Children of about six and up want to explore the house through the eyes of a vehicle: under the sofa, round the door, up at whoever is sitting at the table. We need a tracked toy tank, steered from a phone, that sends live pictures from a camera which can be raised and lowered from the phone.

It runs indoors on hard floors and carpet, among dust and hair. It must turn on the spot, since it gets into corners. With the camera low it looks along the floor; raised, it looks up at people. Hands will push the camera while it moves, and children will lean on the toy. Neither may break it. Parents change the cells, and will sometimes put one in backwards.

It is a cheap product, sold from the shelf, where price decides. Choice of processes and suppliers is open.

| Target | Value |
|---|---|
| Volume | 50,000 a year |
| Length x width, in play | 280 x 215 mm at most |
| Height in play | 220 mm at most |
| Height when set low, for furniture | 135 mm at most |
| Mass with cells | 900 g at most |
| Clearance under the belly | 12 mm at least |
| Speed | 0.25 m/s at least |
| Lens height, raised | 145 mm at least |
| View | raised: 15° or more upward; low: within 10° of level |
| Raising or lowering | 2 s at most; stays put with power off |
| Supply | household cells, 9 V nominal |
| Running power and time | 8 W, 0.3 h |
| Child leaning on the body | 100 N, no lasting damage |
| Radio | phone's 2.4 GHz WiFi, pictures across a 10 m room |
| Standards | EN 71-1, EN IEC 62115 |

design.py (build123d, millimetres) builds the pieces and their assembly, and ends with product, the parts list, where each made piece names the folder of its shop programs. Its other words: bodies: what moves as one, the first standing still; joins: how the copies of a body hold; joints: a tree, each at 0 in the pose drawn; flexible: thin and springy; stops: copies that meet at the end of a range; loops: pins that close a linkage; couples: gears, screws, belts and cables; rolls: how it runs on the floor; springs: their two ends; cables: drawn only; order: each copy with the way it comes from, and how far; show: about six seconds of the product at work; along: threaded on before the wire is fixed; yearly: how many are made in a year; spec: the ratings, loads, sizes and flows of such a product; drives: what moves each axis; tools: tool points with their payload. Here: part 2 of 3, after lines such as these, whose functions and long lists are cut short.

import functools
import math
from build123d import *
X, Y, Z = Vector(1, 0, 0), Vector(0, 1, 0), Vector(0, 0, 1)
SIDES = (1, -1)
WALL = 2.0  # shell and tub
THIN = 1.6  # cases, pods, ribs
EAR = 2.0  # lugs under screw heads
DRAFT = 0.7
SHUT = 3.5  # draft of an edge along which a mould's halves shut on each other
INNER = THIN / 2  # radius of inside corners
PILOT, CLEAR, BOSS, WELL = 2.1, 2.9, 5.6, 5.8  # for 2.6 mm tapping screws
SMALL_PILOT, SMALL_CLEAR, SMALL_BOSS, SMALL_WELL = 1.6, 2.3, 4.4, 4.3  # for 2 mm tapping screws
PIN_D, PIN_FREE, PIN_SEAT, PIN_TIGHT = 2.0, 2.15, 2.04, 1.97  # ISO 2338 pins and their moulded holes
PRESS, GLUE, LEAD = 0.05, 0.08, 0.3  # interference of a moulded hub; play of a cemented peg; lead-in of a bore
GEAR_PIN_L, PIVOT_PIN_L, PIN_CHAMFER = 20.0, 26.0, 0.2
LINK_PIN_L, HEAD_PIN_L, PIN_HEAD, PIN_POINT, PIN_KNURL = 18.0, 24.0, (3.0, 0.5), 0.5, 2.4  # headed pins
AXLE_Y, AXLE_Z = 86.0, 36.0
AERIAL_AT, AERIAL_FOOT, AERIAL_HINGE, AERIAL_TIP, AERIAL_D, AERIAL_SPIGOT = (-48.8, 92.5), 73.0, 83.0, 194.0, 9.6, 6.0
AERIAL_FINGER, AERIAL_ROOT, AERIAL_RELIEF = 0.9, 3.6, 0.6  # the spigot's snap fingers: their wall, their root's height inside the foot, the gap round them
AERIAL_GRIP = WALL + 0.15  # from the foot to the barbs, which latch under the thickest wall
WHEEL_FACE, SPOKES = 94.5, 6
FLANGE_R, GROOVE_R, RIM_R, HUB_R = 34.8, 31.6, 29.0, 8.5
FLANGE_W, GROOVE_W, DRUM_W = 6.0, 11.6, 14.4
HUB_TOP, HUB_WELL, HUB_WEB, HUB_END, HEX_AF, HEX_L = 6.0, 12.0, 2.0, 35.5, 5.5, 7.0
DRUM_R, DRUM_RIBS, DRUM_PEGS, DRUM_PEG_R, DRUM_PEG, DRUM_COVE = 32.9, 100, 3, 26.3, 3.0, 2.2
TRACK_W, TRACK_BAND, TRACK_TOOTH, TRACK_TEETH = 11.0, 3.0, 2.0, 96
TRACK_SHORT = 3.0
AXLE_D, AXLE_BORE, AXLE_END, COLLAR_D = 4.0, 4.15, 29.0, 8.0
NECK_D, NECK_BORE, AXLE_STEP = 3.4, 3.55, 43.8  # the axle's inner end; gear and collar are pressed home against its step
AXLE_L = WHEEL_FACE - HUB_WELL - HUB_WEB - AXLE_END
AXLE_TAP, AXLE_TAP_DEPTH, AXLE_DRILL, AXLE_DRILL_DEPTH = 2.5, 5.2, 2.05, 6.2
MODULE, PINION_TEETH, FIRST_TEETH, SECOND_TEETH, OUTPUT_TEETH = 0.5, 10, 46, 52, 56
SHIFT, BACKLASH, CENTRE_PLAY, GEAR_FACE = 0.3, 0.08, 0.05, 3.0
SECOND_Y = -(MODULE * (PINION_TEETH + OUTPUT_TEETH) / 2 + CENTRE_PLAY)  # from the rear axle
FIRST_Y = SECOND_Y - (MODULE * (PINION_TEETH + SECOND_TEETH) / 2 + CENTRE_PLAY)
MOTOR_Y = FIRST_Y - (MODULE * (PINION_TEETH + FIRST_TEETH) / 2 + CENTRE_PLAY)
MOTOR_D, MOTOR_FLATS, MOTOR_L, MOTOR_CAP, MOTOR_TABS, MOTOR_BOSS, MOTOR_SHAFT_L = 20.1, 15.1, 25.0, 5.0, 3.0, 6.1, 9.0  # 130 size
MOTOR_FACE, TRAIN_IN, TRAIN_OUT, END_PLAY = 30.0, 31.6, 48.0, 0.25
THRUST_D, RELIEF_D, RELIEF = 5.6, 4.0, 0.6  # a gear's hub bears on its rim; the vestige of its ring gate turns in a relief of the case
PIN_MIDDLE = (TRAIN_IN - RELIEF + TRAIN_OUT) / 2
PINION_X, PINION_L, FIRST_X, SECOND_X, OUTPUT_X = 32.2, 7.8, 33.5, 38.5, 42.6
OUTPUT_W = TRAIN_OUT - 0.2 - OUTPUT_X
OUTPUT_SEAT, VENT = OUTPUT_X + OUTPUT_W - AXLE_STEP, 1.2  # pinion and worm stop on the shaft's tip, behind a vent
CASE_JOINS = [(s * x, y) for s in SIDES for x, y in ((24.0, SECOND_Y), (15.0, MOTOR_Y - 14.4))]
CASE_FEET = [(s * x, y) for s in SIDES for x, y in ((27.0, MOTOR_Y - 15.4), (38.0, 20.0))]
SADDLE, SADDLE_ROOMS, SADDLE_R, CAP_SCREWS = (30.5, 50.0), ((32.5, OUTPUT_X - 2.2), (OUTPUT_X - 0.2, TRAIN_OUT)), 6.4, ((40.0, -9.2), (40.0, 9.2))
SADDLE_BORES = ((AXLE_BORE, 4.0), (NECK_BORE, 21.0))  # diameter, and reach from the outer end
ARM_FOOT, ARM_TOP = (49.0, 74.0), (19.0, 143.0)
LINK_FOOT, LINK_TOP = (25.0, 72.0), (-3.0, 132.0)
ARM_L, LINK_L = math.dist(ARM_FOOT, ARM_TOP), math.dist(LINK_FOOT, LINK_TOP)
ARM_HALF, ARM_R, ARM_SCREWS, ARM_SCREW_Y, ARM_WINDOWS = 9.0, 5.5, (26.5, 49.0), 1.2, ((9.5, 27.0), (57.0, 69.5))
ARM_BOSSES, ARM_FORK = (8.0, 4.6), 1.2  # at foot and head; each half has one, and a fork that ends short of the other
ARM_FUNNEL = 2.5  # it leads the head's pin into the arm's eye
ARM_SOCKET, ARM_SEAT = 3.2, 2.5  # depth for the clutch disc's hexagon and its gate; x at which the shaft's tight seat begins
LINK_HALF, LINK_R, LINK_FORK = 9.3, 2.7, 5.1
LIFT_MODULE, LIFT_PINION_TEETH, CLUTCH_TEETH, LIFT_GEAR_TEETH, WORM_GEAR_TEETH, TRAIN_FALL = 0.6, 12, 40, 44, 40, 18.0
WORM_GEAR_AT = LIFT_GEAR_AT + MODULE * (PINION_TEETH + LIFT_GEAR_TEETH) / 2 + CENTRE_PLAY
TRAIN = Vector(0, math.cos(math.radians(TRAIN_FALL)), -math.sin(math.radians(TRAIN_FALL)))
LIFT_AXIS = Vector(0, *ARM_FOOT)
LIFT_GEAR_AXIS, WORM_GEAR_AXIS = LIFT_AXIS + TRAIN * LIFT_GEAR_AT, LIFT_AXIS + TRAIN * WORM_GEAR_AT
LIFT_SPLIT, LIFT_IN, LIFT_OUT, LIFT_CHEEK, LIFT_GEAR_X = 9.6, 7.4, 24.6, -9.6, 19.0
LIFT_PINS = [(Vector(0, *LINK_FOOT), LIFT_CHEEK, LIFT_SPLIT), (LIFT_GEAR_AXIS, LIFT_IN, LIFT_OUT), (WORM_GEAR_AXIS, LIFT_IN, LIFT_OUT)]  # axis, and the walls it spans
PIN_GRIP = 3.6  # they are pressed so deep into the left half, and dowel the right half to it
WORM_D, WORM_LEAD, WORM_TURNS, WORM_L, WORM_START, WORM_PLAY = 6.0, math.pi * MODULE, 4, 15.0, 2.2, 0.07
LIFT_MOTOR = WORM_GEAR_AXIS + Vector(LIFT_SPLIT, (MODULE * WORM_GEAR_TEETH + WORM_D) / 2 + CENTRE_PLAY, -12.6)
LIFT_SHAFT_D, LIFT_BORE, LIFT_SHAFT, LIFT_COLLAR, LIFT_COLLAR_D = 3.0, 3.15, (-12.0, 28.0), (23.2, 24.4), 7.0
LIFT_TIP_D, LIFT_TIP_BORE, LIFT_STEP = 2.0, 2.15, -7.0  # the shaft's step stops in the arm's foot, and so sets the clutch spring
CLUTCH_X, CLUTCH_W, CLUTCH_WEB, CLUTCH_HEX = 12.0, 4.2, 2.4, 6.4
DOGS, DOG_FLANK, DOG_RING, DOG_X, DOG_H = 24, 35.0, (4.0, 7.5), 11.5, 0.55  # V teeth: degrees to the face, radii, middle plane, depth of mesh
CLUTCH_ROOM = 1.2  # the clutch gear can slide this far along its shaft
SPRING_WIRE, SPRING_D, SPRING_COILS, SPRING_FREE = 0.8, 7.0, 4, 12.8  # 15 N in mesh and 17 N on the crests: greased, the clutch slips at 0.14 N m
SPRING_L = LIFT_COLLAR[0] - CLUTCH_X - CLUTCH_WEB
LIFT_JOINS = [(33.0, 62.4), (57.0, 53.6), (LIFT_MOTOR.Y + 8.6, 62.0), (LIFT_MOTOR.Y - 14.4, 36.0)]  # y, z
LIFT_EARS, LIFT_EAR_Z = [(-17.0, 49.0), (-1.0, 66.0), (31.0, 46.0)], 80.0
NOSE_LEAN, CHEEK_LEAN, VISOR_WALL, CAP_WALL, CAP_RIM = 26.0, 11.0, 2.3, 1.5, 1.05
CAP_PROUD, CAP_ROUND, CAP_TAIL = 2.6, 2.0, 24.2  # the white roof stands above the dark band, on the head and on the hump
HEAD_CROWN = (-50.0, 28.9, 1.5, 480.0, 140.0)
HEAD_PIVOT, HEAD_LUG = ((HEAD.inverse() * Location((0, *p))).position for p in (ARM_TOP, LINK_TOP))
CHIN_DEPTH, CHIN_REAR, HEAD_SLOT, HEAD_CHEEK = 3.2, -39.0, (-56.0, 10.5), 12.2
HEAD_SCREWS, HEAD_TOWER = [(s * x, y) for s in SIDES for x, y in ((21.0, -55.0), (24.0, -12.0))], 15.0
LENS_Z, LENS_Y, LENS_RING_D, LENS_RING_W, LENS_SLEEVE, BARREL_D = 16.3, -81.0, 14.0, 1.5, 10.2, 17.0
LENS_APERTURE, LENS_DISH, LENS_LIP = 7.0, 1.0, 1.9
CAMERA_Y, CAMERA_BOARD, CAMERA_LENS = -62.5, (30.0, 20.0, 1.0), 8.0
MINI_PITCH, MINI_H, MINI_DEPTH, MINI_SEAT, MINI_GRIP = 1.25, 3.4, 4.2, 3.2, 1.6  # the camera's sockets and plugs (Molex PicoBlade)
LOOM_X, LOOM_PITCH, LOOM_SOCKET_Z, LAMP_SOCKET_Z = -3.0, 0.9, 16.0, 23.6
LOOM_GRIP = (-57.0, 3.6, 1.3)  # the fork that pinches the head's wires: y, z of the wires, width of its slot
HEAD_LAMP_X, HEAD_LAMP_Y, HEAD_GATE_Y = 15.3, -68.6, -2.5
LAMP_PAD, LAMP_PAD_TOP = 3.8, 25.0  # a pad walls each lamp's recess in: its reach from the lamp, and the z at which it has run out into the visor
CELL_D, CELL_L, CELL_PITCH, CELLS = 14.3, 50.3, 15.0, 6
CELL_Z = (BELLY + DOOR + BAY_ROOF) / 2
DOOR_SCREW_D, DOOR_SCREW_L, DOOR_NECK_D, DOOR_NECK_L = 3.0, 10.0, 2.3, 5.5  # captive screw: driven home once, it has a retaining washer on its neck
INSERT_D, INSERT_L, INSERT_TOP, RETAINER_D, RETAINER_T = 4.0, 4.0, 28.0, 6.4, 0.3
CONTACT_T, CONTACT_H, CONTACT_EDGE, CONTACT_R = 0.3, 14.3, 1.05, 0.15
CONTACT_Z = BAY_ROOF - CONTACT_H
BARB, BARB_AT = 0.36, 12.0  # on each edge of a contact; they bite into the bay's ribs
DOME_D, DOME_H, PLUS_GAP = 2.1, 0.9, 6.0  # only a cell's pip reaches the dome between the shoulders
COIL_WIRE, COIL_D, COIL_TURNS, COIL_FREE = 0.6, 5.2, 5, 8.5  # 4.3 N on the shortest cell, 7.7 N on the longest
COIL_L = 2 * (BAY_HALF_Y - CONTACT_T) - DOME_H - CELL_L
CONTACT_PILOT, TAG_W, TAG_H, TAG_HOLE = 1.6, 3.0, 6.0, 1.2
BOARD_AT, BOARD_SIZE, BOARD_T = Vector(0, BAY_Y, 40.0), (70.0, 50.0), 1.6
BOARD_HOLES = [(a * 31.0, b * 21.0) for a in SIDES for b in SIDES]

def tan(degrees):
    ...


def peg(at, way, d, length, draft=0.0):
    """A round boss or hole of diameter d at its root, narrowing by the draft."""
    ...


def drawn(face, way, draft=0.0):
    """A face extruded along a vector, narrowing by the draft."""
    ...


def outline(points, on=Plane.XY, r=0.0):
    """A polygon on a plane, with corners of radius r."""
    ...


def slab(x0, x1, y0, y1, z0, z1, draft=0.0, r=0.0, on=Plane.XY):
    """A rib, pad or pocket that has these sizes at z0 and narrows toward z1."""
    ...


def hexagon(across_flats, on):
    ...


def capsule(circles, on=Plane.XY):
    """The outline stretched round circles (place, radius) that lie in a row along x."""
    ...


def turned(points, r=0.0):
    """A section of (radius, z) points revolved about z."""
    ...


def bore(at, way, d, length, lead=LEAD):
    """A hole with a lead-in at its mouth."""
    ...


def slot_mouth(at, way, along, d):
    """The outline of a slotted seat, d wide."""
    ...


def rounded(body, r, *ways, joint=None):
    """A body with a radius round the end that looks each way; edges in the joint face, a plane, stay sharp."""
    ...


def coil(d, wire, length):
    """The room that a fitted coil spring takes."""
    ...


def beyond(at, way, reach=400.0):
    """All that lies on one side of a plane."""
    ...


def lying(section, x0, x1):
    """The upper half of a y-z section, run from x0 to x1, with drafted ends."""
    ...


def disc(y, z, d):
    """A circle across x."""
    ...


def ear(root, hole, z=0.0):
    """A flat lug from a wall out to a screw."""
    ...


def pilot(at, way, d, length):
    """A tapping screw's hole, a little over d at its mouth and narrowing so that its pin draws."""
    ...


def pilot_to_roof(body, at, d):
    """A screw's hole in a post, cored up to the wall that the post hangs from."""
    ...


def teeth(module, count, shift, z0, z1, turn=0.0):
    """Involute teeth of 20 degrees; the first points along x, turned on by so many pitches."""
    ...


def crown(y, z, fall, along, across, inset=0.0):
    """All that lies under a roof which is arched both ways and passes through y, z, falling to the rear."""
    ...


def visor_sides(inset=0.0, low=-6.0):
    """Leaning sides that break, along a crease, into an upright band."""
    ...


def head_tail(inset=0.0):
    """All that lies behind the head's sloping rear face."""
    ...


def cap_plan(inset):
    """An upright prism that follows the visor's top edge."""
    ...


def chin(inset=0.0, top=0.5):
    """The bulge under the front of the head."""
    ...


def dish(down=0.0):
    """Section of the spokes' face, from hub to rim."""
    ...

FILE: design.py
def make_wheel():
    back, floor = -FLANGE_W - GROOVE_W, -HUB_WELL - HUB_WEB
    over = Solid.revolve(outline([*dish(0.6), (RIM_R + 1, 1), (HUB_R + 2, 1)], Plane.XZ), 360, Axis.Z)
    with BuildSketch() as spokes:
        with BuildLine():
            ThreePointArc((10, 3.9), (17, 3.4), (RIM_R + 1, 7.2))
            mirror(about=Plane.XZ)
            Line((10, 3.9), (10, -3.9))
            Line((RIM_R + 1, 7.2), (RIM_R + 1, -7.2))
        one = make_face(mode=Mode.PRIVATE)
        with PolarLocations(0, SPOKES):
            add(one)
    with BuildSketch() as marks:  # a V and two dummy rivets on each spoke
        with PolarLocations(0, SPOKES):
            Polygon((16.5, -0.3), (RIM_R - 0.8, -1.3), (RIM_R - 0.8, 1.3), (16.5, 0.3), align=None)
            with Locations((25.8, 3.1), (25.8, -3.1)):
                Circle(0.9)
    with BuildPart() as wheel:
        add(Compound([drawn(face, -Z * 16) for face in spokes.faces()]) & turned([*dish(), *dish(3.5)[::-1]]))
        add(Compound([drawn(face, -Z * 12) for face in marks.faces()]) & over, mode=Mode.SUBTRACT)
        with BuildSketch(Plane.XZ):  # rim: bead, flange and the track's groove
            with BuildLine():
                ThreePointArc((RIM_R + 0.3, -1.3), (RIM_R + 1.9, 0), (FLANGE_R - 2.0, -0.9))
                Polyline((FLANGE_R - 2.0, -0.9), (FLANGE_R - 1.8, -1.6), (FLANGE_R - 1.3, -1.6))
                ThreePointArc((FLANGE_R - 1.3, -1.6), (FLANGE_R - 0.45, -1.95), (FLANGE_R - 0.1, -2.8))
                Polyline((FLANGE_R - 0.1, -2.8), (FLANGE_R, -FLANGE_W), (FLANGE_R - 1.4, -FLANGE_W), (FLANGE_R - 1.5, -3.1), (GROOVE_R + 0.1, -2.4),
                         (GROOVE_R - 0.1, back), (RIM_R + 0.3, back), (RIM_R, -4.5), (RIM_R + 0.3, -1.3))
            make_face()
        revolve(axis=Axis.Z)
        with BuildSketch(Plane.XZ):  # hub; its sleeve covers the axle, and a cone leads the hexagon into its socket
            with BuildLine():
                Polyline((HUB_R - 1.6, -HUB_TOP), (3.6, -HUB_TOP), (3.5, -HUB_WELL), (1.4, -HUB_WELL), (1.4, floor - HEX_L + 0.7), (2.6, floor - HEX_L + 0.7), (3.3, floor - HEX_L),
                         (3.45, LEAD - HUB_END), (3.45 + LEAD, -HUB_END), (4.7, -HUB_END), (5.05, -HUB_TOP - 1.7),
                         (HUB_R - 1.8, -HUB_TOP - 1.7), (HUB_R - 1.4, -11.4), (10.6, -11.4), (10.7, -14.0), (12.6, -14.0), (12.7, -11.2), (12.5, -9.0), (11.4, -9.0), (11.0, -9.7), (HUB_R + 0.1, -9.7), (HUB_R, -HUB_TOP - 1.5))
                RadiusArc((HUB_R, -HUB_TOP - 1.5), (HUB_R - 1.6, -HUB_TOP), -1.65)
            make_face()
        revolve(axis=Axis.Z)
        add(drawn(hexagon(HEX_AF + 0.08, Plane.XY.offset(floor)), -Z * HEX_L), mode=Mode.SUBTRACT)
        sockets = [place.position for place in PolarLocations(DRUM_PEG_R, DRUM_PEGS).local_locations]
        add([peg(at + Z * back, Z, 6.4, GROOVE_W + 0.6, -DRAFT).cut(turned([*dish(1.5), (RIM_R + 1, 1), (HUB_R + 2, 1)])) for at in sockets])  # for the drum's pegs
        add([drawn(slot_mouth(at + Z * back, Z, at, DRUM_PEG + GLUE), Z * (GROOVE_W - 0.8), 1) for at in sockets], mode=Mode.SUBTRACT)  # three radial slots centre the drum
    return wheel.part


def make_drum():
    root, pitch = DRUM_R - 0.8, 360 / DRUM_RIBS
    ribs = lambda top: [Vector(r, 0).rotate(Axis.Z, (k + part) * pitch) for k in range(DRUM_RIBS) for part, r in ((-top - 0.13, root), (-top, DRUM_R), (top, DRUM_R), (top + 0.13, root))]
    shrunk = 1 - (DRUM_W - THIN) * tan(DRAFT * 1.5) / DRUM_R
    with BuildPart() as drum:
        add(Solid.make_loft([Wire.make_polygon([p * f + Z * z for p in ribs(top)]) for f, z, top in ((1, -THIN, 0.24), (shrunk, -DRUM_W, 0.17))], ruled=True))
        add(peg((0, 0, 0), -Z, 2 * FLANGE_R - 0.8, THIN))  # the track's inner flange
        with BuildSketch(Plane.XZ):  # the ribs run out into a cove behind it
            with Locations((root - 0.2, -THIN)):
                Rectangle(DRUM_COVE + 0.1, DRUM_COVE, align=(Align.MIN, Align.MAX))
            with Locations((root - 0.1 + DRUM_COVE, -THIN - DRUM_COVE)):
                Circle(DRUM_COVE, mode=Mode.SUBTRACT)
        revolve(axis=Axis.Z)
        add([rounded(peg((0, 0, -DRUM_W), Z, 2 * root - 3.4, DRUM_W - THIN, 1), INNER, Z), peg((0, 0, 0), -Z, 2 * RIM_R - 0.6, THIN)], mode=Mode.SUBTRACT)
        for place in PolarLocations(DRUM_PEG_R, DRUM_PEGS).local_locations:
            add(drawn(capsule([(0, 3.2), (2.6, 4.0)], Plane(place)), -Z * THIN))
            add(Plane(place) * turned([(0, 0), (DRUM_PEG / 2, 0), (DRUM_PEG / 2 - 4.5 * tan(1), 4.5), (DRUM_PEG / 2 - 0.5, 5), (0, 5)]))
    return drum.part


def make_track():
    band, end = AXLE_Z - TRACK_BAND, AXLE_Y - TRACK_SHORT
    path = capsule([(-end, band), (end, band)]).outer_wire()
    places = []
    for k in range(TRACK_TEETH):
        at = path.position_at((k + 0.5) / TRACK_TEETH)
        places.append(Plane(origin=at, x_dir=at - Vector(max(-end, min(end, at.X)), 0), z_dir=Z).location)
    with BuildPart() as track:
        with BuildSketch():
            SlotCenterToCenter(2 * end, 2 * AXLE_Z)
            SlotCenterToCenter(2 * end, 2 * band, mode=Mode.SUBTRACT)
            with Locations(*places):
                Polygon((0.3, -1.9), (0.3, 1.9), (-TRACK_TOOTH, 0.9), (-TRACK_TOOTH, -0.9), align=None)
                with Locations((TRACK_BAND, 0)):
                    Rectangle(1.0, 0.9, mode=Mode.SUBTRACT)  # cross grooves of the tread
        extrude(amount=TRACK_W / 2, both=True)
    return track.part


def axle_shank():
    neck, step = NECK_D / 2, AXLE_STEP - AXLE_END
    return [(0, 0), (neck - LEAD, 0), (neck, 0.4), (neck, step), (AXLE_D / 2, step), (AXLE_D / 2, AXLE_L - HEX_L)]


def make_axle():
    with BuildPart() as axle:
        add(turned([*axle_shank(), (0, AXLE_L - HEX_L)]))
        add(drawn(hexagon(HEX_AF, Plane.XY.offset(AXLE_L)), -Z * HEX_L))
        add([peg((0, 0, AXLE_L), -Z, AXLE_TAP, AXLE_TAP_DEPTH),
             turned([(0, AXLE_L), (AXLE_DRILL / 2, AXLE_L), (AXLE_DRILL / 2, AXLE_L - AXLE_DRILL_DEPTH), (0, AXLE_L - AXLE_DRILL_DEPTH - 0.6)])], mode=Mode.SUBTRACT)
    return axle.part


def pressed_bore(d, depth, rest, length):
    """A bore that grips its shaft: a lead-in at z = 0, and at its depth a step that ends the press."""
    return [bore((0, 0, 0), Z, d - PRESS, depth), peg((0, 0, 0), Z, rest, length)]


def make_axle_collar():
    with BuildPart() as collar:
        add([peg(Z * OUTPUT_W / 2, Z * s, COLLAR_D, OUTPUT_W / 2, DRAFT) for s in SIDES])
        add(pressed_bore(AXLE_D, OUTPUT_SEAT, NECK_D + 0.1, OUTPUT_W), mode=Mode.SUBTRACT)
    return collar.part


def make_axle_cap():
    with BuildPart() as cap:
        add(lying(disc(0, 0, 2 * SADDLE_R), *SADDLE))
        add([ear((x, y / 3), (x, y)) for x, y in CAP_SCREWS])
        add([lying(disc(0, 0, 2 * (SADDLE_R - THIN)), *room) for room in SADDLE_ROOMS], mode=Mode.SUBTRACT)
        add([*(peg((SADDLE[1] + 0.4, 0, 0), -X, d, length) for d, length in SADDLE_BORES), *(peg((x, y, 0), Z, CLEAR, EAR) for x, y in CAP_SCREWS)], mode=Mode.SUBTRACT)
    return cap.part


# ---------------------------------------------------------------- track drive

def motor_section(grown, on):
    """The can of a 130 motor, its flats facing along the plane's y."""
    with BuildSketch() as section:
        Circle(MOTOR_D / 2 + grown)
        Rectangle(2 * MOTOR_D, MOTOR_FLATS + 2 * grown, mode=Mode.INTERSECT)
    return on * section.face()


def gear_channel(side, grown):
    circles = [(y, MODULE * count / 2 + room + grown) for y, count, room in ((MOTOR_Y, PINION_TEETH, 1.9), (FIRST_Y, FIRST_TEETH, 1.4), (0, OUTPUT_TEETH, 1.1))]
    half = (TRAIN_OUT - TRAIN_IN) / 2 + grown
    left = rounded(lying(capsule(circles, Plane.YZ), -half, half), INNER + grown, -X, joint=Plane.XY).split(Plane.YZ, Keep.BOTTOM)
    return left.fuse(left.mirror(Plane.YZ)).solid().moved(Location(X * side * (TRAIN_IN + TRAIN_OUT) / 2))


def motor_bridge(grown):
    end = MOTOR_FACE + 0.1 + grown * 0.8
    return rounded(lying(motor_section(0.08 + grown, Plane.YZ.shift_origin((0, MOTOR_Y, 0))), -end, end), INNER + grown, X, -X, joint=Plane.XY)


def drive_seats(grown=0.0):
    """Half-round seats of the pins, the axles and the motors' bosses, and the reliefs for the gears' gates."""
    seats = [(y, PIN_SEAT, PIN_MIDDLE - GEAR_PIN_L / 2 - 0.15, PIN_MIDDLE + GEAR_PIN_L / 2 + 0.15) for y in (FIRST_Y, SECOND_Y)]
    seats += [(0, NECK_BORE, AXLE_END - 0.2, PIN_MIDDLE - 2), (0, AXLE_BORE, PIN_MIDDLE + 2, 54.2 if not grown else 53.6 - grown)]
    if not grown:
        seats += [(MOTOR_Y, MOTOR_BOSS + 0.1, MOTOR_FACE - 1, TRAIN_IN + 1), *((y, RELIEF_D, TRAIN_IN - RELIEF, TRAIN_IN + 1) for y in (FIRST_Y, SECOND_Y))]
    return [lying(disc(y, 0, d + 2 * grown), s * (x0 - grown), s * (x1 + grown)) for s in SIDES for y, d, x0, x1 in seats]


def drive_case(lower):
    """One half, its joint face in z = 0; the lower one has the screws' bosses."""
    back = MOTOR_FACE - MOTOR_L - 0.1
    with BuildPart() as case:
        add([motor_bridge(THIN), *(gear_channel(s, THIN) for s in SIDES), *drive_seats(THIN)])
        add([ear((x, y + (6 if y < 0 else -6)), (x, y)) for x, y in CASE_FEET])
        add([ear((math.copysign(MOTOR_FACE, x), y) if y > MOTOR_Y else (x, y + 4), (x, y)) for x, y in CASE_JOINS])
        if lower:
            add([peg((x, y, 0), Z, BOSS + 0.4, 7.7, 1.5) for x, y in CASE_JOINS])
        add([motor_bridge(0), *(gear_channel(s, 0) for s in SIDES), *drive_seats()], mode=Mode.SUBTRACT)
        add([slab(s * back, s * (back - THIN), MOTOR_Y - 6, MOTOR_Y + 6, MOTOR_FLATS / 2 + 0.5, 3.6, DRAFT) for s in SIDES])  # behind the motors
        fillet(case.edges(Select.NEW).filter_by(Axis.Y), INNER / 2)
        add([slab(-2.8, 2.8, MOTOR_Y + s * 2.5, MOTOR_Y + s * 7.6, 4, 12) for s in SIDES], mode=Mode.SUBTRACT)  # for the leads and for air
        add([pilot((x, y, 0), Z, PILOT, 6.6) if lower else peg((x, y, 0), Z, CLEAR, EAR) for x, y in CASE_JOINS] + [peg((x, y, 0), Z, CLEAR, EAR) for x, y in CASE_FEET], mode=Mode.SUBTRACT)
    return case.part


def make_lower_drive_case():
    return drive_case(True)


def make_upper_drive_case():
    return drive_case(False)


def make_pinion():
    with BuildPart() as pinion:
        add(teeth(MODULE, PINION_TEETH, SHIFT, 0, PINION_L))
        add(pressed_bore(PIN_D, MOTOR_FACE + MOTOR_SHAFT_L - PINION_X, VENT, PINION_L), mode=Mode.SUBTRACT)
    return pinion.part


def compound_gear(count, wheel_x, pinion_end):
    """A wheel with a pinion outboard of it, on a hub that fills the case; z is the tank's x."""
    start, end = TRAIN_IN + END_PLAY, TRAIN_OUT - END_PLAY
    with BuildPart() as gear:
        add(teeth(MODULE, count, -SHIFT, wheel_x, wheel_x + GEAR_FACE, 0.5))
        add(teeth(MODULE, PINION_TEETH, SHIFT, wheel_x + GEAR_FACE, min(pinion_end, end)))
        add(peg((0, 0, wheel_x), -Z, THRUST_D, wheel_x - start, DRAFT))
        if pinion_end < end:
            add(peg((0, 0, pinion_end), Z, 4.0, end - pinion_end, DRAFT))
        add(bore((0, 0, end), -Z, PIN_FREE, end - start), mode=Mode.SUBTRACT)
    return gear.part


def make_first_gear():
    return compound_gear(FIRST_TEETH, FIRST_X, SECOND_X + GEAR_FACE + 0.5)


def make_second_gear():
    return compound_gear(SECOND_TEETH, SECOND_X, TRAIN_OUT)


def make_output_gear():
    rim = MODULE * OUTPUT_TEETH / 2 - 2.3
    with BuildPart() as gear:
        add(teeth(MODULE, OUTPUT_TEETH, -SHIFT, 0, OUTPUT_W - 0.6, 0.5))
        add(turned([(3.9, 2.2), (rim, 2.2), (rim + 0.1, OUTPUT_W), (3.8, OUTPUT_W)]), mode=Mode.SUBTRACT)
        add(peg((0, 0, 0), Z, 7.4, OUTPUT_W))
        add([hole.mirror(Plane.XY.offset(OUTPUT_W / 2)) for hole in pressed_bore(AXLE_D, OUTPUT_SEAT, NECK_D + 0.1, OUTPUT_W)], mode=Mode.SUBTRACT)
    return gear.part


# ---------------------------------------------------------------- lift unit

def across(at, toward=Y, x=0.0):
    """A plane across the tank through a point, its own x along a line of centres."""
    return Plane(origin=(x, at.Y, at.Z), x_dir=toward, z_dir=X)


def lift_room(side, grown):
    """Gear chamber, worm chamber and motor pocket of the right (side = 1) or left half."""
    depth = (LIFT_OUT - LIFT_SPLIT if side > 0 else LIFT_SPLIT - LIFT_IN) + grown
    gears = drawn(capsule([(0, 13.3 + grown), (WORM_GEAR_AT, 11.4 + grown)], across(LIFT_AXIS, TRAIN, LIFT_SPLIT)), X * side * depth, DRAFT)
    upright = lambda section, z0, z1: (drawn(section, Z * 70) & slab(LIFT_MOTOR.Y - 20, LIFT_MOTOR.Y + 20, LIFT_MOTOR.Z + z0, LIFT_MOTOR.Z + z1, LIFT_SPLIT, LIFT_SPLIT + side * 15, DRAFT, on=Plane.YZ)).solid()
    below, joint = Plane(origin=LIFT_MOTOR - Z * 40, x_dir=Y, z_dir=Z), Plane.YZ.offset(LIFT_SPLIT)
    rooms = [rounded(gears, INNER + grown, X * side),
             rounded(upright(Face(Wire.make_circle(4.2 + grown, below)), THIN - grown, WORM_START + WORM_L + 0.6 + grown), INNER + grown, Z, joint=joint),
             rounded(upright(motor_section(0.08 + grown, below), -MOTOR_L - 0.15 - grown, 0.1 + grown * 0.9), INNER + grown, Z, -Z, joint=joint)]
    if not grown:
        rooms += [upright(Face(Wire.make_circle(MOTOR_BOSS / 2 + 0.05, below)), -1, 3),
                  slab(LIFT_MOTOR.Y - 8.4, LIFT_MOTOR.Y + 8.4, LIFT_MOTOR.Z - MOTOR_L - 3, LIFT_MOTOR.Z - MOTOR_L + 1, LIFT_SPLIT, LIFT_SPLIT + side * 3.6, 3, on=Plane.YZ)]
    return rooms


def arm_tray(grown):
    """The left half's deep part, in which arm and link swing."""
    (link_y, link_z), (arm_y, arm_z) = LINK_FOOT, ARM_FOOT
    way = Vector(0, arm_y - link_y, arm_z - link_z)
    return rounded(drawn(capsule([(-way.length, 4.4 + grown), (0, 9.0 + grown)], across(LIFT_AXIS, way, LIFT_SPLIT)), X * (LIFT_CHEEK - grown - LIFT_SPLIT), DRAFT), INNER + grown, -X)


def arm_gap():
    """The opening through which arm and link leave the case, and the notch that passes the head's plug."""
    (link_y, link_z), (arm_y, arm_z) = LINK_FOOT, ARM_FOOT
    sweep = outline([(link_y - 9, link_z - 2.6), (link_y, link_z - 3.6), (arm_y, arm_z - 3), (arm_y + 6.8, arm_z + 2), (arm_y + 3, arm_z + 18), (link_y - 9, arm_z + 18)], Plane.YZ.offset(LIFT_CHEEK))
    return [drawn(sweep, X * (LIFT_SPLIT - LIFT_CHEEK), -SHUT), slab(37.7, 44.3, 57.5, 71, -7.5, LIFT_SPLIT, -SHUT, on=Plane.YZ)]


def lift_ear(x, y, wall):
    """A lug from a wall at x = wall, with a slot that is open at its tip."""
    out = math.copysign(1, x - wall)
    lean = abs(x - wall) * tan(DRAFT)
    lug = slab(y - 4.2, y + 4.2, LIFT_EAR_Z - EAR - lean, LIFT_EAR_Z + lean - 0.02, wall, x + out * 3, DRAFT, on=Plane.YZ)
    return lug.cut(drawn(capsule([(0, CLEAR / 2), (5, CLEAR / 2 + 0.1)], Plane(origin=(x, y, LIFT_EAR_Z + 1), x_dir=X * out, z_dir=-Z)), -Z * 4))


def pin_seats(side):
    """Blind seats of the three pins: tight in the left half, and behind a wide lead-in in the right (side = 1), where the link's is a slot that points at the gears' pins."""
    if side < 0:
        return [bore(at + X * left, -X, PIN_TIGHT, PIN_GRIP) for at, left, _ in LIFT_PINS]
    (link, deep), *gears = [(at + X * right, left - PIN_GRIP + PIVOT_PIN_L + 0.3 - right) for at, left, right in LIFT_PINS]
    mouth = lambda d: slot_mouth(link, X, (LIFT_GEAR_AXIS + WORM_GEAR_AXIS) / 2 - Vector(0, *LINK_FOOT), d)
    return [drawn(mouth(PIN_SEAT), X * deep), drawn(mouth(PIN_SEAT + 4 * LEAD), X * 2 * LEAD, 45), *(bore(at, X, PIN_SEAT, length, (RELIEF_D + 0.2 - PIN_SEAT) / 2) for at, length in gears)]  # the gears' lead-ins clear their gates


def make_left_lift_case():
    with BuildPart() as case:
        add([*lift_room(-1, THIN), arm_tray(THIN)])
        add([peg((LIFT_SPLIT, y, z), -X, BOSS + 0.6, 7.7, 1.5) for y, z in LIFT_JOINS])
        add([peg(at + X * (left - 0.5), -X, 5.2, PIN_GRIP + 0.8, 1) for at, left, _ in LIFT_PINS])
        add(peg(LIFT_AXIS + X * (LIFT_CHEEK - 1), -X, 6.4, 1.8))
        add([lift_ear(*LIFT_EARS[0], LIFT_CHEEK - 1), lift_ear(*LIFT_EARS[1], LIFT_IN - 1)])
        add([*lift_room(-1, 0), arm_tray(0), *arm_gap()], mode=Mode.SUBTRACT)
        add(peg(LIFT_AXIS + X * LIFT_CHEEK, X, 6.4, -ARM_HALF - LIFT_CHEEK - 0.1))  # thrust ring
        add([*pin_seats(-1), bore(LIFT_AXIS - X * (ARM_HALF + 0.1), -X, LIFT_TIP_BORE, 6)], mode=Mode.SUBTRACT)
        add([pilot((LIFT_SPLIT, y, z), -X, PILOT, 6.6) for y, z in LIFT_JOINS], mode=Mode.SUBTRACT)
    return case.part

def make_right_lift_case():
    link = Vector(0, *LINK_FOOT)
    with BuildPart() as case:
        add(lift_room(1, THIN))
        add(drawn(capsule([(-(LIFT_AXIS - link).length, 6.0), (0, 10.6)], across(LIFT_AXIS, LIFT_AXIS - link, LIFT_SPLIT)), X * EAR))  # the link's cheek
        add([peg((LIFT_SPLIT, y, z), X, BOSS + 1.6, EAR) for y, z in LIFT_JOINS])
        add([peg(at + X * (right + 0.5), X, 5.2, left - PIN_GRIP + PIVOT_PIN_L + 1.1 - right, 1) for at, left, right in LIFT_PINS])
        add(peg(LIFT_AXIS + X * (LIFT_OUT + 1), X, 6.4, 2.6))
        add(lift_ear(*LIFT_EARS[2], LIFT_OUT + 1))
        add(lift_room(1, 0), mode=Mode.SUBTRACT)
        add([*pin_seats(1), bore(LIFT_AXIS + X * LIFT_OUT, X, LIFT_BORE, 6, 2 * LEAD)], mode=Mode.SUBTRACT)
        add([peg((LIFT_SPLIT, y, z), X, CLEAR, EAR) for y, z in LIFT_JOINS], mode=Mode.SUBTRACT)
    return case.part


def make_worm():
    tip, root = WORM_D / 2 + 0.9 * MODULE, WORM_D / 2 - 1.25 * MODULE
    half = lambda r: WORM_LEAD / 4 - WORM_PLAY - (r - WORM_D / 2) * tan(20)
    first = WORM_GEAR_AXIS.Z - LIFT_MOTOR.Z - WORM_START - WORM_TURNS / 2 * WORM_LEAD  # the middle crest faces the wheel
    section = outline([(root - 0.1, -half(root - 0.1)), (tip, -half(tip)), (tip, half(tip)), (root - 0.1, half(root - 0.1))], Plane.XZ)
    ridge = Solid.sweep(section, Edge.make_helix(WORM_LEAD, WORM_LEAD, WORM_D / 2), is_frenet=True)
    with BuildPart() as worm:
        add(peg((0, 0, 0), Z, 2 * root, WORM_L).rotate(Axis.Z, 90))
        for k in range(WORM_TURNS):
            add(ridge.moved(Location((0, 0, first + k * WORM_LEAD))))
        add(pressed_bore(PIN_D, MOTOR_SHAFT_L - WORM_START, VENT, WORM_L), mode=Mode.SUBTRACT)
    return worm.part


def make_worm_gear():
    start, end, wheel, pinion = LIFT_IN + END_PLAY, LIFT_OUT - END_PLAY, LIFT_SPLIT - GEAR_FACE / 2, LIFT_GEAR_X - 0.6
    with BuildPart() as gear:
        add(teeth(MODULE, WORM_GEAR_TEETH, 0, wheel, wheel + GEAR_FACE, 0.5))
        add([peg((0, 0, wheel), -Z, 4.4, wheel - start), peg((0, 0, wheel + GEAR_FACE), Z, 6.7, pinion - wheel - GEAR_FACE, DRAFT)])
        add(teeth(MODULE, PINION_TEETH, SHIFT, pinion, end))
        add(bore((0, 0, start), Z, PIN_FREE, end - start), mode=Mode.SUBTRACT)
    return gear.part


def make_lift_gear():
    start, end, pinion, shoulder = LIFT_IN + END_PLAY, LIFT_OUT - END_PLAY, CLUTCH_X - 0.2, CLUTCH_X + CLUTCH_W + CLUTCH_ROOM
    with BuildPart() as gear:
        add(teeth(MODULE, LIFT_GEAR_TEETH, -SHIFT, LIFT_GEAR_X, LIFT_GEAR_X + GEAR_FACE, 0.5))
        add([teeth(LIFT_MODULE, LIFT_PINION_TEETH, SHIFT, pinion, shoulder), peg((0, 0, shoulder), Z, 9.0, LIFT_GEAR_X - shoulder, -2)])
        add([peg((0, 0, pinion), -Z, 4.6, pinion - start, 1.5), peg((0, 0, LIFT_GEAR_X + GEAR_FACE), Z, THRUST_D, end - LIFT_GEAR_X - GEAR_FACE, 1.5)])
        add([peg((0, 0, start), Z, PIN_FREE, end - start), peg((0, 0, start), Z, PIN_FREE + 2 * LEAD, 4, 5)], mode=Mode.SUBTRACT)
    return gear.part


def dogs(way, back):
    """A ring of V teeth with no lands between them. It stands on z = back and looks along z (way = 1) or against it; the flanks meet on the axis."""
    (inner, outer), fall, rise = DOG_RING, tan(90 / DOGS) * tan(DOG_FLANK), 0.8
    vee = outline([(0, 0), (rise / tan(DOG_FLANK), way * rise), (-rise / tan(DOG_FLANK), way * rise)], Plane.YZ.shift_origin((0, 0, DOG_X)))
    along = Vector(1, 0, -way * fall)
    groove = drawn(vee.moved(Location(along * (inner - 1))), along * (outer - inner + 2))
    with BuildPart() as ring:
        add(turned([(inner, back), (outer, back), (outer, DOG_X + way * DOG_H / 2), (inner, DOG_X + way * DOG_H / 2)]))
        for k in range(DOGS):
            add(groove.rotate(Axis.Z, 360 * (k + way / 4) / DOGS), mode=Mode.SUBTRACT)
    return ring.part


def make_clutch_gear():
    floor, top = CLUTCH_X + CLUTCH_WEB, CLUTCH_X + CLUTCH_W
    with BuildPart() as gear:
        add(teeth(LIFT_MODULE, CLUTCH_TEETH, -SHIFT, CLUTCH_X, top, 0.5))
        add(turned([(2.55, floor), (9.4, floor), (9.5, top), (2.45, top)]), mode=Mode.SUBTRACT)
        add([dogs(-1, CLUTCH_X), peg((0, 0, CLUTCH_X), -Z, 5.4, 0.9)])
        add(bore((0, 0, top), -Z, LIFT_BORE, 6), mode=Mode.SUBTRACT)
    return gear.part


def make_clutch_disc():
    face = DOG_X - 0.7
    hex_turn = math.degrees(math.atan2(ARM_TOP[1] - ARM_FOOT[1], ARM_TOP[0] - ARM_FOOT[0])) + TRAIN_FALL  # its hexagon lines up with the arm
    with BuildPart() as clutch:
        add([peg((0, 0, face), -Z, 2 * DOG_RING[1], 1.5), peg((0, 0, ARM_HALF), Z, 9, 1), dogs(1, face)])
        add(drawn(hexagon(CLUTCH_HEX, Plane.XY.offset(ARM_HALF).rotated((0, 0, hex_turn))), -Z * 2.6) & peg((0, 0, ARM_HALF - 2.6), Z, CLUTCH_HEX - 2 * LEAD, 2.6, -45))
        add(bore((0, 0, face), -Z, LIFT_BORE, 6, 3 * LEAD), mode=Mode.SUBTRACT)  # the lead-in clears the gear's gate
    return clutch.part


def lift_shaft_profile():
    (a, b), (c, d), r, tip, collar = LIFT_SHAFT, LIFT_COLLAR, LIFT_SHAFT_D / 2, LIFT_TIP_D / 2, LIFT_COLLAR_D / 2
    return [(0, a), (tip - LEAD, a), (tip, a + 0.4), (tip, LIFT_STEP), (r, LIFT_STEP), (r, c), (collar, c), (collar, d), (r, d), (r, b - 0.4), (r - LEAD, b), (0, b)]


def make_lift_shaft():
    with BuildPart() as shaft:
        with BuildSketch(Plane.XZ):
            Polygon(*lift_shaft_profile(), align=None)
        revolve(axis=Axis.Z)
    return shaft.part


def make_clutch_spring():
    return coil(SPRING_D, SPRING_WIRE, SPRING_L)


# ---------------------------------------------------------------- arm and link; z runs up each from its foot, and -y is its front

def arm_form(side, inset=0.0):
    return drawn(capsule([(0, ARM_R - inset), (ARM_L, ARM_R - inset)], Plane(origin=(0, 0, 0), x_dir=Z, z_dir=X * side)), X * side * (ARM_HALF - inset), DRAFT)


def arm_pivots(side):
    """Place and boss of the pivot that a half carries, and of the one that its fork sits on: the left half has the foot, the right half the head."""
    return list(zip((Vector(), Z * ARM_L), ARM_BOSSES))[::side]


def arm_windows(side):
    return [slab(-ARM_R - 1, -2.5, z0, z1, 0, side * 6.0, SHUT, on=Plane.YZ) for z0, z1 in ARM_WINDOWS]


def fork_end(side):
    """All that lies past the tips of a half's fork."""
    return beyond(arm_pivots(side)[1][0] - Z * side * ARM_FORK, Vector(tan(SHUT), 0, 1) * side)


def arm_wells(grown=0.0):
    """In the left half: the screws' wells and the clutch disc's socket."""
    return [*(peg((ARM_HALF + 1, ARM_SCREW_Y, z), -X, SMALL_WELL + 2 * grown, 3 + grown) for z in ARM_SCREWS),
            drawn(hexagon(CLUTCH_HEX + 0.08 + 2 * grown, Plane(origin=(ARM_HALF + 1, 0, 0), x_dir=Z, z_dir=X)), -X * (1 + ARM_SOCKET + grown))]


def arm_half(side):
    (own, boss), (other, fork) = arm_pivots(side)
    with BuildPart() as room:
        add(rounded(arm_form(side, THIN), INNER, X * side))
        add([peg(own, X * side, boss + 0.2, ARM_HALF, -1.2), peg(other, X * side, fork + 2 * EAR, ARM_HALF, -1.2)], mode=Mode.SUBTRACT)
        add([peg((0, ARM_SCREW_Y, z), X * side, SMALL_BOSS + 0.2, ARM_HALF, -1.2) for z in ARM_SCREWS], mode=Mode.SUBTRACT)
        add([slab(ARM_SCREW_Y, ARM_R, z - 2.1, z + 2.1, 0, side * ARM_HALF, -1.2, on=Plane.YZ) for z in ARM_SCREWS], mode=Mode.SUBTRACT)  # they tie the bosses to the wall
        if side > 0:
            add([peg((ARM_HALF, ARM_SCREW_Y, z), -X, SMALL_WELL + 2.7, 3.4, 2) for z in ARM_SCREWS], mode=Mode.SUBTRACT)
    with BuildPart() as half:
        add([arm_form(side), peg(own, X * -side, boss, ARM_HALF, DRAFT)])
        add([room.part, *arm_windows(side)], mode=Mode.SUBTRACT)
        add([peg(other, X * side, fork + 0.1, ARM_HALF, DRAFT), fork_end(side)], mode=Mode.SUBTRACT)
        add([pilot((0, ARM_SCREW_Y, z), X * side, *((SMALL_CLEAR, ARM_HALF) if side > 0 else (SMALL_PILOT, ARM_HALF - THIN))) for z in ARM_SCREWS], mode=Mode.SUBTRACT)
        if side > 0:
            add([*arm_wells(), peg(X * ARM_SEAT, X, LIFT_SHAFT_D + 2 * LEAD - PRESS, ARM_HALF, -1)], mode=Mode.SUBTRACT)
            add([Plane.YZ.offset(ARM_SEAT).reverse() * hole for hole in pressed_bore(LIFT_SHAFT_D, ARM_SEAT - LIFT_STEP, LIFT_TIP_D + 0.1, ARM_SEAT + ARM_HALF)], mode=Mode.SUBTRACT)
        else:
            add([peg(own + X * ARM_HALF, -X, PIN_FREE, 2 * ARM_HALF), peg(own + X * ARM_HALF, -X, PIN_FREE + 2 * LEAD, ARM_FUNNEL, math.degrees(math.atan(LEAD / ARM_FUNNEL)))], mode=Mode.SUBTRACT)
    return half.part


def make_left_arm_half():
    return arm_half(1)


def make_right_arm_half():
    return arm_half(-1)


def link_hollow(grown=0.0):
    return slab(-LINK_HALF + THIN - grown, LINK_HALF - THIN + grown, 4 - grown, LINK_L - 7 + grown, 0.7 + grown, -2, on=Plane.XZ)


def make_front_link():
    with BuildPart() as link:
        add(slab(-LINK_HALF, LINK_HALF, -2.3, 1.6, 0, LINK_L))
        add([peg((-LINK_HALF, 0, z), X, 2 * LINK_R, 2 * LINK_HALF) for z in (0, LINK_L)])
        add([link_hollow(), slab(-LINK_FORK, LINK_FORK, -4, 4, LINK_L - 4.6, LINK_L + 4)], mode=Mode.SUBTRACT)
        add([bore((-LINK_HALF, 0, 0), X, PIN_FREE, 2 * LINK_HALF), bore((LINK_HALF, 0, LINK_L), -X, PIN_TIGHT, LINK_HALF), peg((0, 0, LINK_L), -X, PIN_SEAT, LINK_HALF)], mode=Mode.SUBTRACT)
    return link.part


def dowel(length):
    with BuildPart() as pin:
        Cylinder(PIN_D / 2, length, align=(Align.CENTER, Align.CENTER, Align.MIN))
        chamfer(pin.edges().filter_by(GeomType.CIRCLE), PIN_CHAMFER)
    return pin.part


def headed_pin_profile(length):
    """The head bears on z = 0, and the pointed shank runs to -z."""
    r, (head, high) = PIN_D / 2, PIN_HEAD
    return [(0, -length), (r - PIN_POINT, -length), (r, 2 * PIN_POINT - length), (r, 0), (head / 2, 0), (head / 2, high), (0, high)]


def headed_pin(length):
    with BuildPart() as pin:
        with BuildSketch(Plane.XZ):
            Polygon(*headed_pin_profile(length), align=None)
        revolve(axis=Axis.Z)
    return pin.part


def make_link_pin():  # knurled under its head
    return headed_pin(LINK_PIN_L)


def make_head_pin():  # knurled likewise
    return headed_pin(HEAD_PIN_L)


# ---------------------------------------------------------------- head

def head_slot():
    return slab(-ARM_HALF - 0.5, ARM_HALF + 0.5, *HEAD_SLOT, 18, -CHIN_DEPTH - 1, DRAFT)


def head_wells(grown=0.0):
    return [peg((x, y, HEAD_TOWER - THIN + grown), -Z, SMALL_WELL + 2 * grown, HEAD_TOWER + CHIN_DEPTH + grown, -DRAFT) for x, y in HEAD_SCREWS]


def lug_hollow(grown=0.0):
    return slab(-3.3 - grown, 3.3 + grown, HEAD_LUG.Y - 1.1 - grown, HEAD_LUG.Y + 1.1 + grown, 0, HEAD_LUG.Z + 2.6 - grown, DRAFT)


def make_head_base():
    (wide, high, thick), floor, (grip_y, grip_z, pinch) = CAMERA_BOARD, THIN - CHIN_DEPTH, LOOM_GRIP
    with BuildPart() as base:
        add(visor_sides(VISOR_WALL + 0.15, 0) & crown(*HEAD_CROWN, CAP_WALL + 0.1))
        add(slab(-32.8, 32.8, 11, 26, 12, 30, DRAFT) & crown(*HEAD_CROWN, WALL - CAP_PROUD + 0.1))  # the rear wall rises into the cap
        add([head_tail(), beyond((0, 0, THIN), Z).cut(head_tail(THIN))], mode=Mode.SUBTRACT)
        add(chin())
        add(chin(THIN, 3), mode=Mode.SUBTRACT)
        lug = drawn(capsule([(0, 2.6), (floor - HEAD_LUG.Z - 0.5, 2.8)], Plane(origin=HEAD_LUG - X * 6, x_dir=Z, z_dir=X)), X * 12)
        add(lug & slab(-LINK_FORK + 0.1, LINK_FORK - 0.1, HEAD_LUG.Y - 5, HEAD_LUG.Y + 5, floor, HEAD_LUG.Z - 4, DRAFT))
        add(lug_hollow(), mode=Mode.SUBTRACT)
        for s in SIDES:  # the arm's bearings and the camera's slots
            cheek = drawn(capsule([(-HEAD_PIVOT.Z - 6, 7.0), (0, 3.2)], Plane(origin=HEAD_PIVOT + X * s * 8, x_dir=Z, z_dir=X * s)), X * s * 5)
            add(cheek & slab(s * 8.5, s * HEAD_CHEEK, -60, -35, floor - 0.5, 20, DRAFT))
            add(slab(s * (wide / 2 - 2), s * (wide / 2 + 1.7), CAMERA_Y - 1.6, CAMERA_Y + thick + 1.6, floor - 0.5, 11, DRAFT))
        add(slab(-wide / 2 - 0.15, wide / 2 + 0.15, CAMERA_Y - 0.1, CAMERA_Y + thick + 0.1, 12, LENS_Z - high / 2, DRAFT), mode=Mode.SUBTRACT)
        add([peg((x, y, HEAD_TOWER), -Z, SMALL_WELL + 2.8, HEAD_TOWER - (floor - 0.5 if y < CHIN_REAR else 0.5), -DRAFT) for x, y in HEAD_SCREWS])
        add(slab(LOOM_X - 3, LOOM_X + 3, grip_y - 0.7, grip_y + 0.7, floor - 0.5, grip_z + 2.4, DRAFT))  # the wires' grip
        add(slab(LOOM_X - pinch / 2, LOOM_X + pinch / 2, grip_y - 1, grip_y + 1, grip_z + 2.5, grip_z - 1.2, DRAFT), mode=Mode.SUBTRACT)
        add([head_slot(), *head_wells(), *(peg((x, y, HEAD_TOWER), -Z, SMALL_CLEAR, 3) for x, y in HEAD_SCREWS)], mode=Mode.SUBTRACT)
        add([bore(HEAD_PIVOT + X * (HEAD_CHEEK - 0.1), -X, PIN_TIGHT, HEAD_CHEEK), peg(HEAD_PIVOT, -X, PIN_SEAT, HEAD_CHEEK), bore(HEAD_LUG + X * (LINK_FORK - 0.1), -X, PIN_FREE, 12)], mode=Mode.SUBTRACT)
    return base.part


def visor_holes():
    """Seats of the lens ring and the two lamps."""
    front = Vector(0, LENS_Y - 1, LENS_Z)
    holes = [peg(front, Y, LENS_RING_D + 0.1, LENS_RING_W + 0.7), peg(front, Y, LENS_SLEEVE + GLUE, 13)]
    for s in SIDES:
        holes += [peg(front + X * s * HEAD_LAMP_X, Y, 6.0, HEAD_LAMP_Y - 2.6 - front.Y, 2), peg(front + X * s * HEAD_LAMP_X, Y, 3.05, HEAD_LAMP_Y + 0.5 - front.Y)]
    return holes


def make_visor():
    with BuildPart() as room:
        add(visor_sides(VISOR_WALL))
        for s in SIDES:  # pads for the lamps, and ribs that rest on the base
            add(slab(s * HEAD_LAMP_X - LAMP_PAD, s * HEAD_LAMP_X + LAMP_PAD, -80, HEAD_LAMP_Y + 0.12, LAMP_PAD_TOP, LENS_Z - LAMP_PAD, DRAFT), mode=Mode.SUBTRACT)
            add([slab(s * 34.5, s * 42, y - 0.8, y + 0.8, 20, THIN, DRAFT) for y in (-30, -5)] + [slab(s * 11 - 0.8, s * 11 + 0.8, -86, -76.5, 12, THIN, DRAFT)], mode=Mode.SUBTRACT)
    with BuildPart() as barrel:
        add(peg((0, LENS_Y, LENS_Z), Y, BARREL_D, 11, -DRAFT * 2))
        fillet(barrel.edges().sort_by(Axis.Y)[0], 0.8)
    with BuildPart() as visor:
        add(visor_sides(0, 0) & crown(*HEAD_CROWN))
        add(barrel.part)
        add([head_tail(), room.part], mode=Mode.SUBTRACT)
        add(cap_plan(CAP_RIM).cut(crown(*HEAD_CROWN, CAP_WALL)), mode=Mode.SUBTRACT)  # the cap's rebate
        add(visor_holes(), mode=Mode.SUBTRACT)
        add(visor_sides(VISOR_WALL - 0.45) & slab(30, 45, HEAD_GATE_Y - 2, HEAD_GATE_Y + 2, -1, THIN - 0.2, DRAFT), mode=Mode.SUBTRACT)  # clears the base's gate
    return visor.part


def make_head_cap():
    posts, under = [(x, y, HEAD_TOWER) for x, y in HEAD_SCREWS], crown(*HEAD_CROWN, WALL - CAP_PROUD)
    with BuildPart() as cap:
        add(cap_plan(CAP_RIM + 0.12) & crown(*HEAD_CROWN, -CAP_PROUD))
        fillet(max((e for e in cap.edges() if e.bounding_box().min.Z > 5), key=lambda e: e.length), CAP_ROUND)
        add([crown(*HEAD_CROWN, CAP_WALL), head_tail(), beyond((0, CAP_TAIL, 22), (0, 1, 0.6)), cap_plan(CAP_RIM + 1.9) & under], mode=Mode.SUBTRACT)
        fittings = [peg(at, Z, SMALL_BOSS, 22, -DRAFT) for at in posts]
        fittings += [slab(s * 9 - 0.6, s * 9 + 0.6, CAMERA_Y - 2, CAMERA_Y + 3, 33, LENS_Z + CAMERA_BOARD[1] / 2 + 0.1, DRAFT) for s in SIDES]
        add(Compound(fittings) & crown(*HEAD_CROWN, WALL / 2 - CAP_PROUD))
        add([pilot_to_roof(under, at, SMALL_PILOT) for at in posts], mode=Mode.SUBTRACT)
    return cap.part


def make_lens_ring():
    r, room, lip = LENS_RING_D / 2, CAMERA_LENS / 2 + 0.15, LENS_APERTURE / 2
    with BuildPart() as ring:
        with BuildSketch(Plane.XZ):
            Polygon((r - 0.9, 0), (r - 0.3, 0), (r, -0.3), (r, -LENS_RING_W), (LENS_SLEEVE / 2, -LENS_RING_W), (LENS_SLEEVE / 2, -LENS_RING_W - 2.3),
                    (LENS_SLEEVE / 2 - 0.3, -LENS_RING_W - 2.6), (room, -LENS_RING_W - 2.6), (room, -LENS_LIP), (lip, -LENS_LIP), (lip, -LENS_DISH), align=None)
        revolve(axis=Axis.Z)
    return ring.part


# ---------------------------------------------------------------- electrics

def contact_flat(cells):
    """Outline, domes' places, and holes (x, y, d) of a contact for one cell or two."""
    half, domes = cells * CELL_PITCH / 2 - CONTACT_EDGE, [((k - (cells - 1) / 2) * CELL_PITCH, CELL_Z - CONTACT_Z) for k in range(cells)]
    tag = [(TAG_W / 2, CONTACT_H), (TAG_W / 2, CONTACT_H + TAG_H), (-TAG_W / 2, CONTACT_H + TAG_H), (-TAG_W / 2, CONTACT_H)] if cells == 1 else []
    holes = [(0, CONTACT_H - 2.4, CONTACT_PILOT)] + [(0, CONTACT_H + TAG_H - 1.6, TAG_HOLE)] * (cells == 1)
    edge = [(half, 0), (half, BARB_AT - 0.4), (half + BARB, BARB_AT), (half, BARB_AT + 1.4), (half, CONTACT_H)]
    return [*edge, *tag, *((-x, y) for x, y in edge[::-1])], domes, holes


def contact(cells):
    """A dome meets a cell's plus end, or centres the spring that meets its minus end."""
    points, domes, holes = contact_flat(cells)
    with BuildPart() as plate:
        add(drawn(outline(points, r=CONTACT_R), Z * CONTACT_T))
        add([peg((x, y, CONTACT_T), Z, DOME_D + 2 * DOME_H, DOME_H, 45) for x, y in domes])
        add([peg((x, y, 0), Z, DOME_D + 2 * DOME_H, DOME_H, 45) for x, y in domes] + [peg((x, y, 0), Z, d, 1) for x, y, d in holes], mode=Mode.SUBTRACT)
    return plate.part


def make_double_contact():
    return contact(2)


def make_single_contact():
    return contact(1)


def make_cell_spring():
    return coil(COIL_D, COIL_WIRE, COIL_L)


def make_main_board():
    with BuildPart() as board:
        with BuildSketch():
            RectangleRounded(*BOARD_SIZE, 2)
            with Locations(*BOARD_HOLES):
                Circle(CLEAR / 2, mode=Mode.SUBTRACT)
        extrude(amount=BOARD_T)
    return board.part


# ---------------------------------------------------------------- bought parts

def pan_screw(d, length, head_d, head_h, point):
    """A cross-recessed pan head screw; the shank points to -z."""
    with BuildPart() as screw:
        with BuildSketch(Plane.XZ):
            with BuildLine():
                Polyline((0, head_h), (0, -length), (d / 2 - point / 2, -length), (d / 2, point - length), (d / 2, 0), (head_d / 2, 0), (head_d / 2, head_h / 2))
                RadiusArc((head_d / 2, head_h / 2), (head_d / 2 - head_h / 2, head_h), -head_h / 2)
                Line((head_d / 2 - head_h / 2, head_h), (0, head_h))
            make_face()
        revolve(axis=Axis.Z)
        with BuildSketch(Plane.XY.offset(head_h)):
            Rectangle(d, d / 4)
            Rectangle(d / 4, d)
        extrude(amount=-head_h * 0.6, mode=Mode.SUBTRACT)
    return screw.part


def tapping_screw(d, length):
    return pan_screw(d, length, 1.9 * d, 0.83 * d, 0.8 * d)


def make_short_screw():
    return tapping_screw(2.6, 7)


def make_case_screw():
    return tapping_screw(2.6, 8)


def make_body_screw():
    return tapping_screw(2.6, 10)


def make_switch_screw():
    return tapping_screw(2, 4.5)


def make_head_screw():
    return tapping_screw(2, 8)


def make_arm_screw():
    return tapping_screw(2, 12)


def make_wheel_screw():
    return pan_screw(AXLE_TAP, 6, 5.0, 2.1, 0.3)


def make_door_screw():
    with BuildPart() as screw:
        add(pan_screw(DOOR_SCREW_D, DOOR_SCREW_L, 5.6, 2.4, 0.5))
        add(coil(DOOR_SCREW_D + 1, (DOOR_SCREW_D + 1 - DOOR_NECK_D) / 2, DOOR_NECK_L).moved(Location(-Z * DOOR_NECK_L)), mode=Mode.SUBTRACT)
    return screw.part


def make_retaining_washer():
    """Its three tabs spring over the thread and close on the neck."""
    with BuildPart() as washer:
        with BuildSketch():
            Circle(RETAINER_D / 2)
            Circle(DOOR_NECK_D / 2 + 0.05, mode=Mode.SUBTRACT)
            with PolarLocations(DOOR_SCREW_D / 2, 3):
                Rectangle(1.6, 0.6, mode=Mode.SUBTRACT)
        extrude(amount=RETAINER_T)
    return washer.part


def make_door_insert():
    with BuildPart() as insert:
        add(peg((0, 0, 0), -Z, INSERT_D, INSERT_L))
        add(peg((0, 0, 0), -Z, DOOR_SCREW_D, INSERT_L), mode=Mode.SUBTRACT)
    return insert.part


def make_gear_pin():
    return dowel(GEAR_PIN_L)


def make_pivot_pin():
    return dowel(PIVOT_PIN_L)


def make_motor():
    with BuildPart() as motor:
        add(drawn(motor_section(0, Plane.XY), Z * (MOTOR_CAP - MOTOR_L)))
        fillet(motor.faces().sort_by(Axis.Z)[-1].edges(), 0.9)
        add(drawn(motor_section(-0.5, Plane.XY.offset(-MOTOR_L)), Z * MOTOR_CAP))  # end cap
        add([peg((0, 0, 0), Z, MOTOR_BOSS, 1.6), peg((0, 0, -MOTOR_L), -Z, MOTOR_BOSS, MOTOR_TABS / 2)])
        add([slab(s * MOTOR_D / 3 - 0.2, s * MOTOR_D / 3 + 0.2, -1, 1, -MOTOR_L, -MOTOR_L - MOTOR_TABS) for s in SIDES])  # terminals
        add(peg((0, 0, -2.6), Z, PIN_D + 0.04, 5), mode=Mode.SUBTRACT)
    return motor.part


def make_motor_shaft():
    with BuildPart() as shaft:
        add(peg((0, 0, -2.5), Z, PIN_D, MOTOR_SHAFT_L + 2.5))
        chamfer(shaft.edges().group_by(Axis.Z)[-1], 0.2)
    return shaft.part


def make_cell():
    with BuildPart() as cell:
        add(peg((0, 0, 0), Z, CELL_D, CELL_L - 1.2))
        chamfer(cell.edges().filter_by(GeomType.CIRCLE), 0.4)
        add(peg((0, 0, CELL_L - 1.2), Z, 5.1, 1.2))
    return cell.part


def led(d, high):
    with BuildPart() as lamp:
        add([peg((0, 0, 0), Z, d + 0.8, 1), peg((0, 0, 1), Z, d, high - 1)])
        fillet(lamp.edges().sort_by(Axis.Z)[-1], d / 2 - 0.1)
        add([slab(s * 1.25 - 0.25, s * 1.25 + 0.25, -0.25, 0.25, 0, -4) for s in SIDES])
    return lamp.part


def make_front_led():
    return led(5, 8.6)


def make_rear_led():
    return led(5, 8.6)


def make_head_led():
    return led(3, 5.2)


def mini_block(pins, less, z0, z1):
    """A body of the camera's sockets and plugs; the socket's mouth lies in z = 0, and its plug comes from +z."""
    half = (pins - 1) * MINI_PITCH / 2 + 1.5 - less
    return slab(-half, half, less - MINI_H / 2, MINI_H / 2 - less, z0, z1)


def mini_plug(pins):
    with BuildPart() as housing:
        add([mini_block(pins, 0.49, -MINI_SEAT, 0), mini_block(pins, 0.2, 0, MINI_GRIP), slab(-0.4, 0.4, 0, MINI_H / 2 - 0.2, -MINI_SEAT, 0)])  # body, grip and key
    return housing.part


def make_camera_plug():
    return mini_plug(6)


def make_lamp_plug():
    return mini_plug(2)


def camera_sockets():
    """Pins and mouth of the loom's socket, which looks down, and of the lamps', which looks back."""
    back = -CAMERA_BOARD[2]
    return [(6, Plane(origin=(LOOM_X, LOOM_SOCKET_Z - LENS_Z, back - MINI_H / 2), x_dir=-X, z_dir=-Y)), (2, Plane(origin=(0, LAMP_SOCKET_Z - LENS_Z, back - MINI_DEPTH), x_dir=X, z_dir=-Z))]


def make_camera():
    """Board, lens holder, M7 lens and two sockets; it looks along +z from the board's face."""
    (wide, high, thick), reach = CAMERA_BOARD, CAMERA_Y - LENS_Y - LENS_LIP + 0.1
    with BuildPart() as camera:
        add([slab(-wide / 2, wide / 2, -high / 2, high / 2, 0, -thick), slab(-5, 5, -5, 5, 0, 6.5, r=1), peg((0, 0, 0), Z, CAMERA_LENS, reach)])
        for pins, mouth in camera_sockets():
            add(mouth * mini_block(pins, 0, 0, -MINI_DEPTH))
            add([mouth * mini_block(pins, 0.5, 0, -MINI_SEAT), mouth * slab(-0.5, 0.5, 0, MINI_H / 2, 0, -MINI_SEAT)], mode=Mode.SUBTRACT)
        add(turned([(0, reach), (3.1, reach), (1.7, reach - 1.0), (0, reach - 0.6)]), mode=Mode.SUBTRACT)
    return camera.part


def make_aerial_base():
    knuckle = AERIAL_HINGE - AERIAL_FOOT
    r = AERIAL_SPIGOT / 2
    inside, skirt = r - AERIAL_FINGER, r + AERIAL_RELIEF
    with BuildPart() as base:
        add(turned([(0, knuckle - 5), (AERIAL_D / 2, knuckle - 5), (AERIAL_D / 2, 0), (skirt, 0), (skirt, AERIAL_ROOT), (r, AERIAL_ROOT), (r, -AERIAL_GRIP), (r + 0.4, -AERIAL_GRIP),
                    (r - 0.3, -WALL - 3), (inside, -WALL - 3), (inside, AERIAL_ROOT), (0, AERIAL_ROOT)]))
        add(drawn(capsule([(-2.5, 3.6), (0, 3.6)], Plane(origin=(-2, 0, knuckle), x_dir=Z, z_dir=X)), X * 4))
        add(peg((-4.4, 0, knuckle), X, 2.4, 8.8))
        add([slab(-a, a, -b, b, AERIAL_ROOT, -6) for a, b in ((0.7, skirt - 0.1), (skirt - 0.1, 0.7))], mode=Mode.SUBTRACT)  # four barbed fingers
    return base.part


def make_aerial_whip():
    """It stands along z from its hinge."""
    r, high = AERIAL_D / 2, AERIAL_TIP - AERIAL_HINGE
    rings = [(mid + k * 1.8, radius) for mid, radius in ((65, 4.05), (94, 3.45)) for k in (-1, 0, 1)]
    with BuildPart() as whip:
        with BuildSketch(Plane.XZ):
            with BuildLine():
                Polyline((0, high), (0, -r), (r, -r), (r, 8), *(p for z, a in rings for p in ((a, z - 0.4), (a - 0.35, z), (a, z + 0.4))), (3.2, high - 3.2))
                RadiusArc((3.2, high - 3.2), (0, high), -3.2)
            make_face()
        revolve(axis=Axis.Z)
        add(slab(-6, 6, -6, 6, 0, -6).cut(peg((-7, 0, 0), X, 2 * r - 0.1, 14)), mode=Mode.SUBTRACT)
        add([slab(-2.02, 2.02, -6, 6, -6, 6.4), peg((-6, 0, 0), X, 2.44, 12)], mode=Mode.SUBTRACT)
    return whip.part
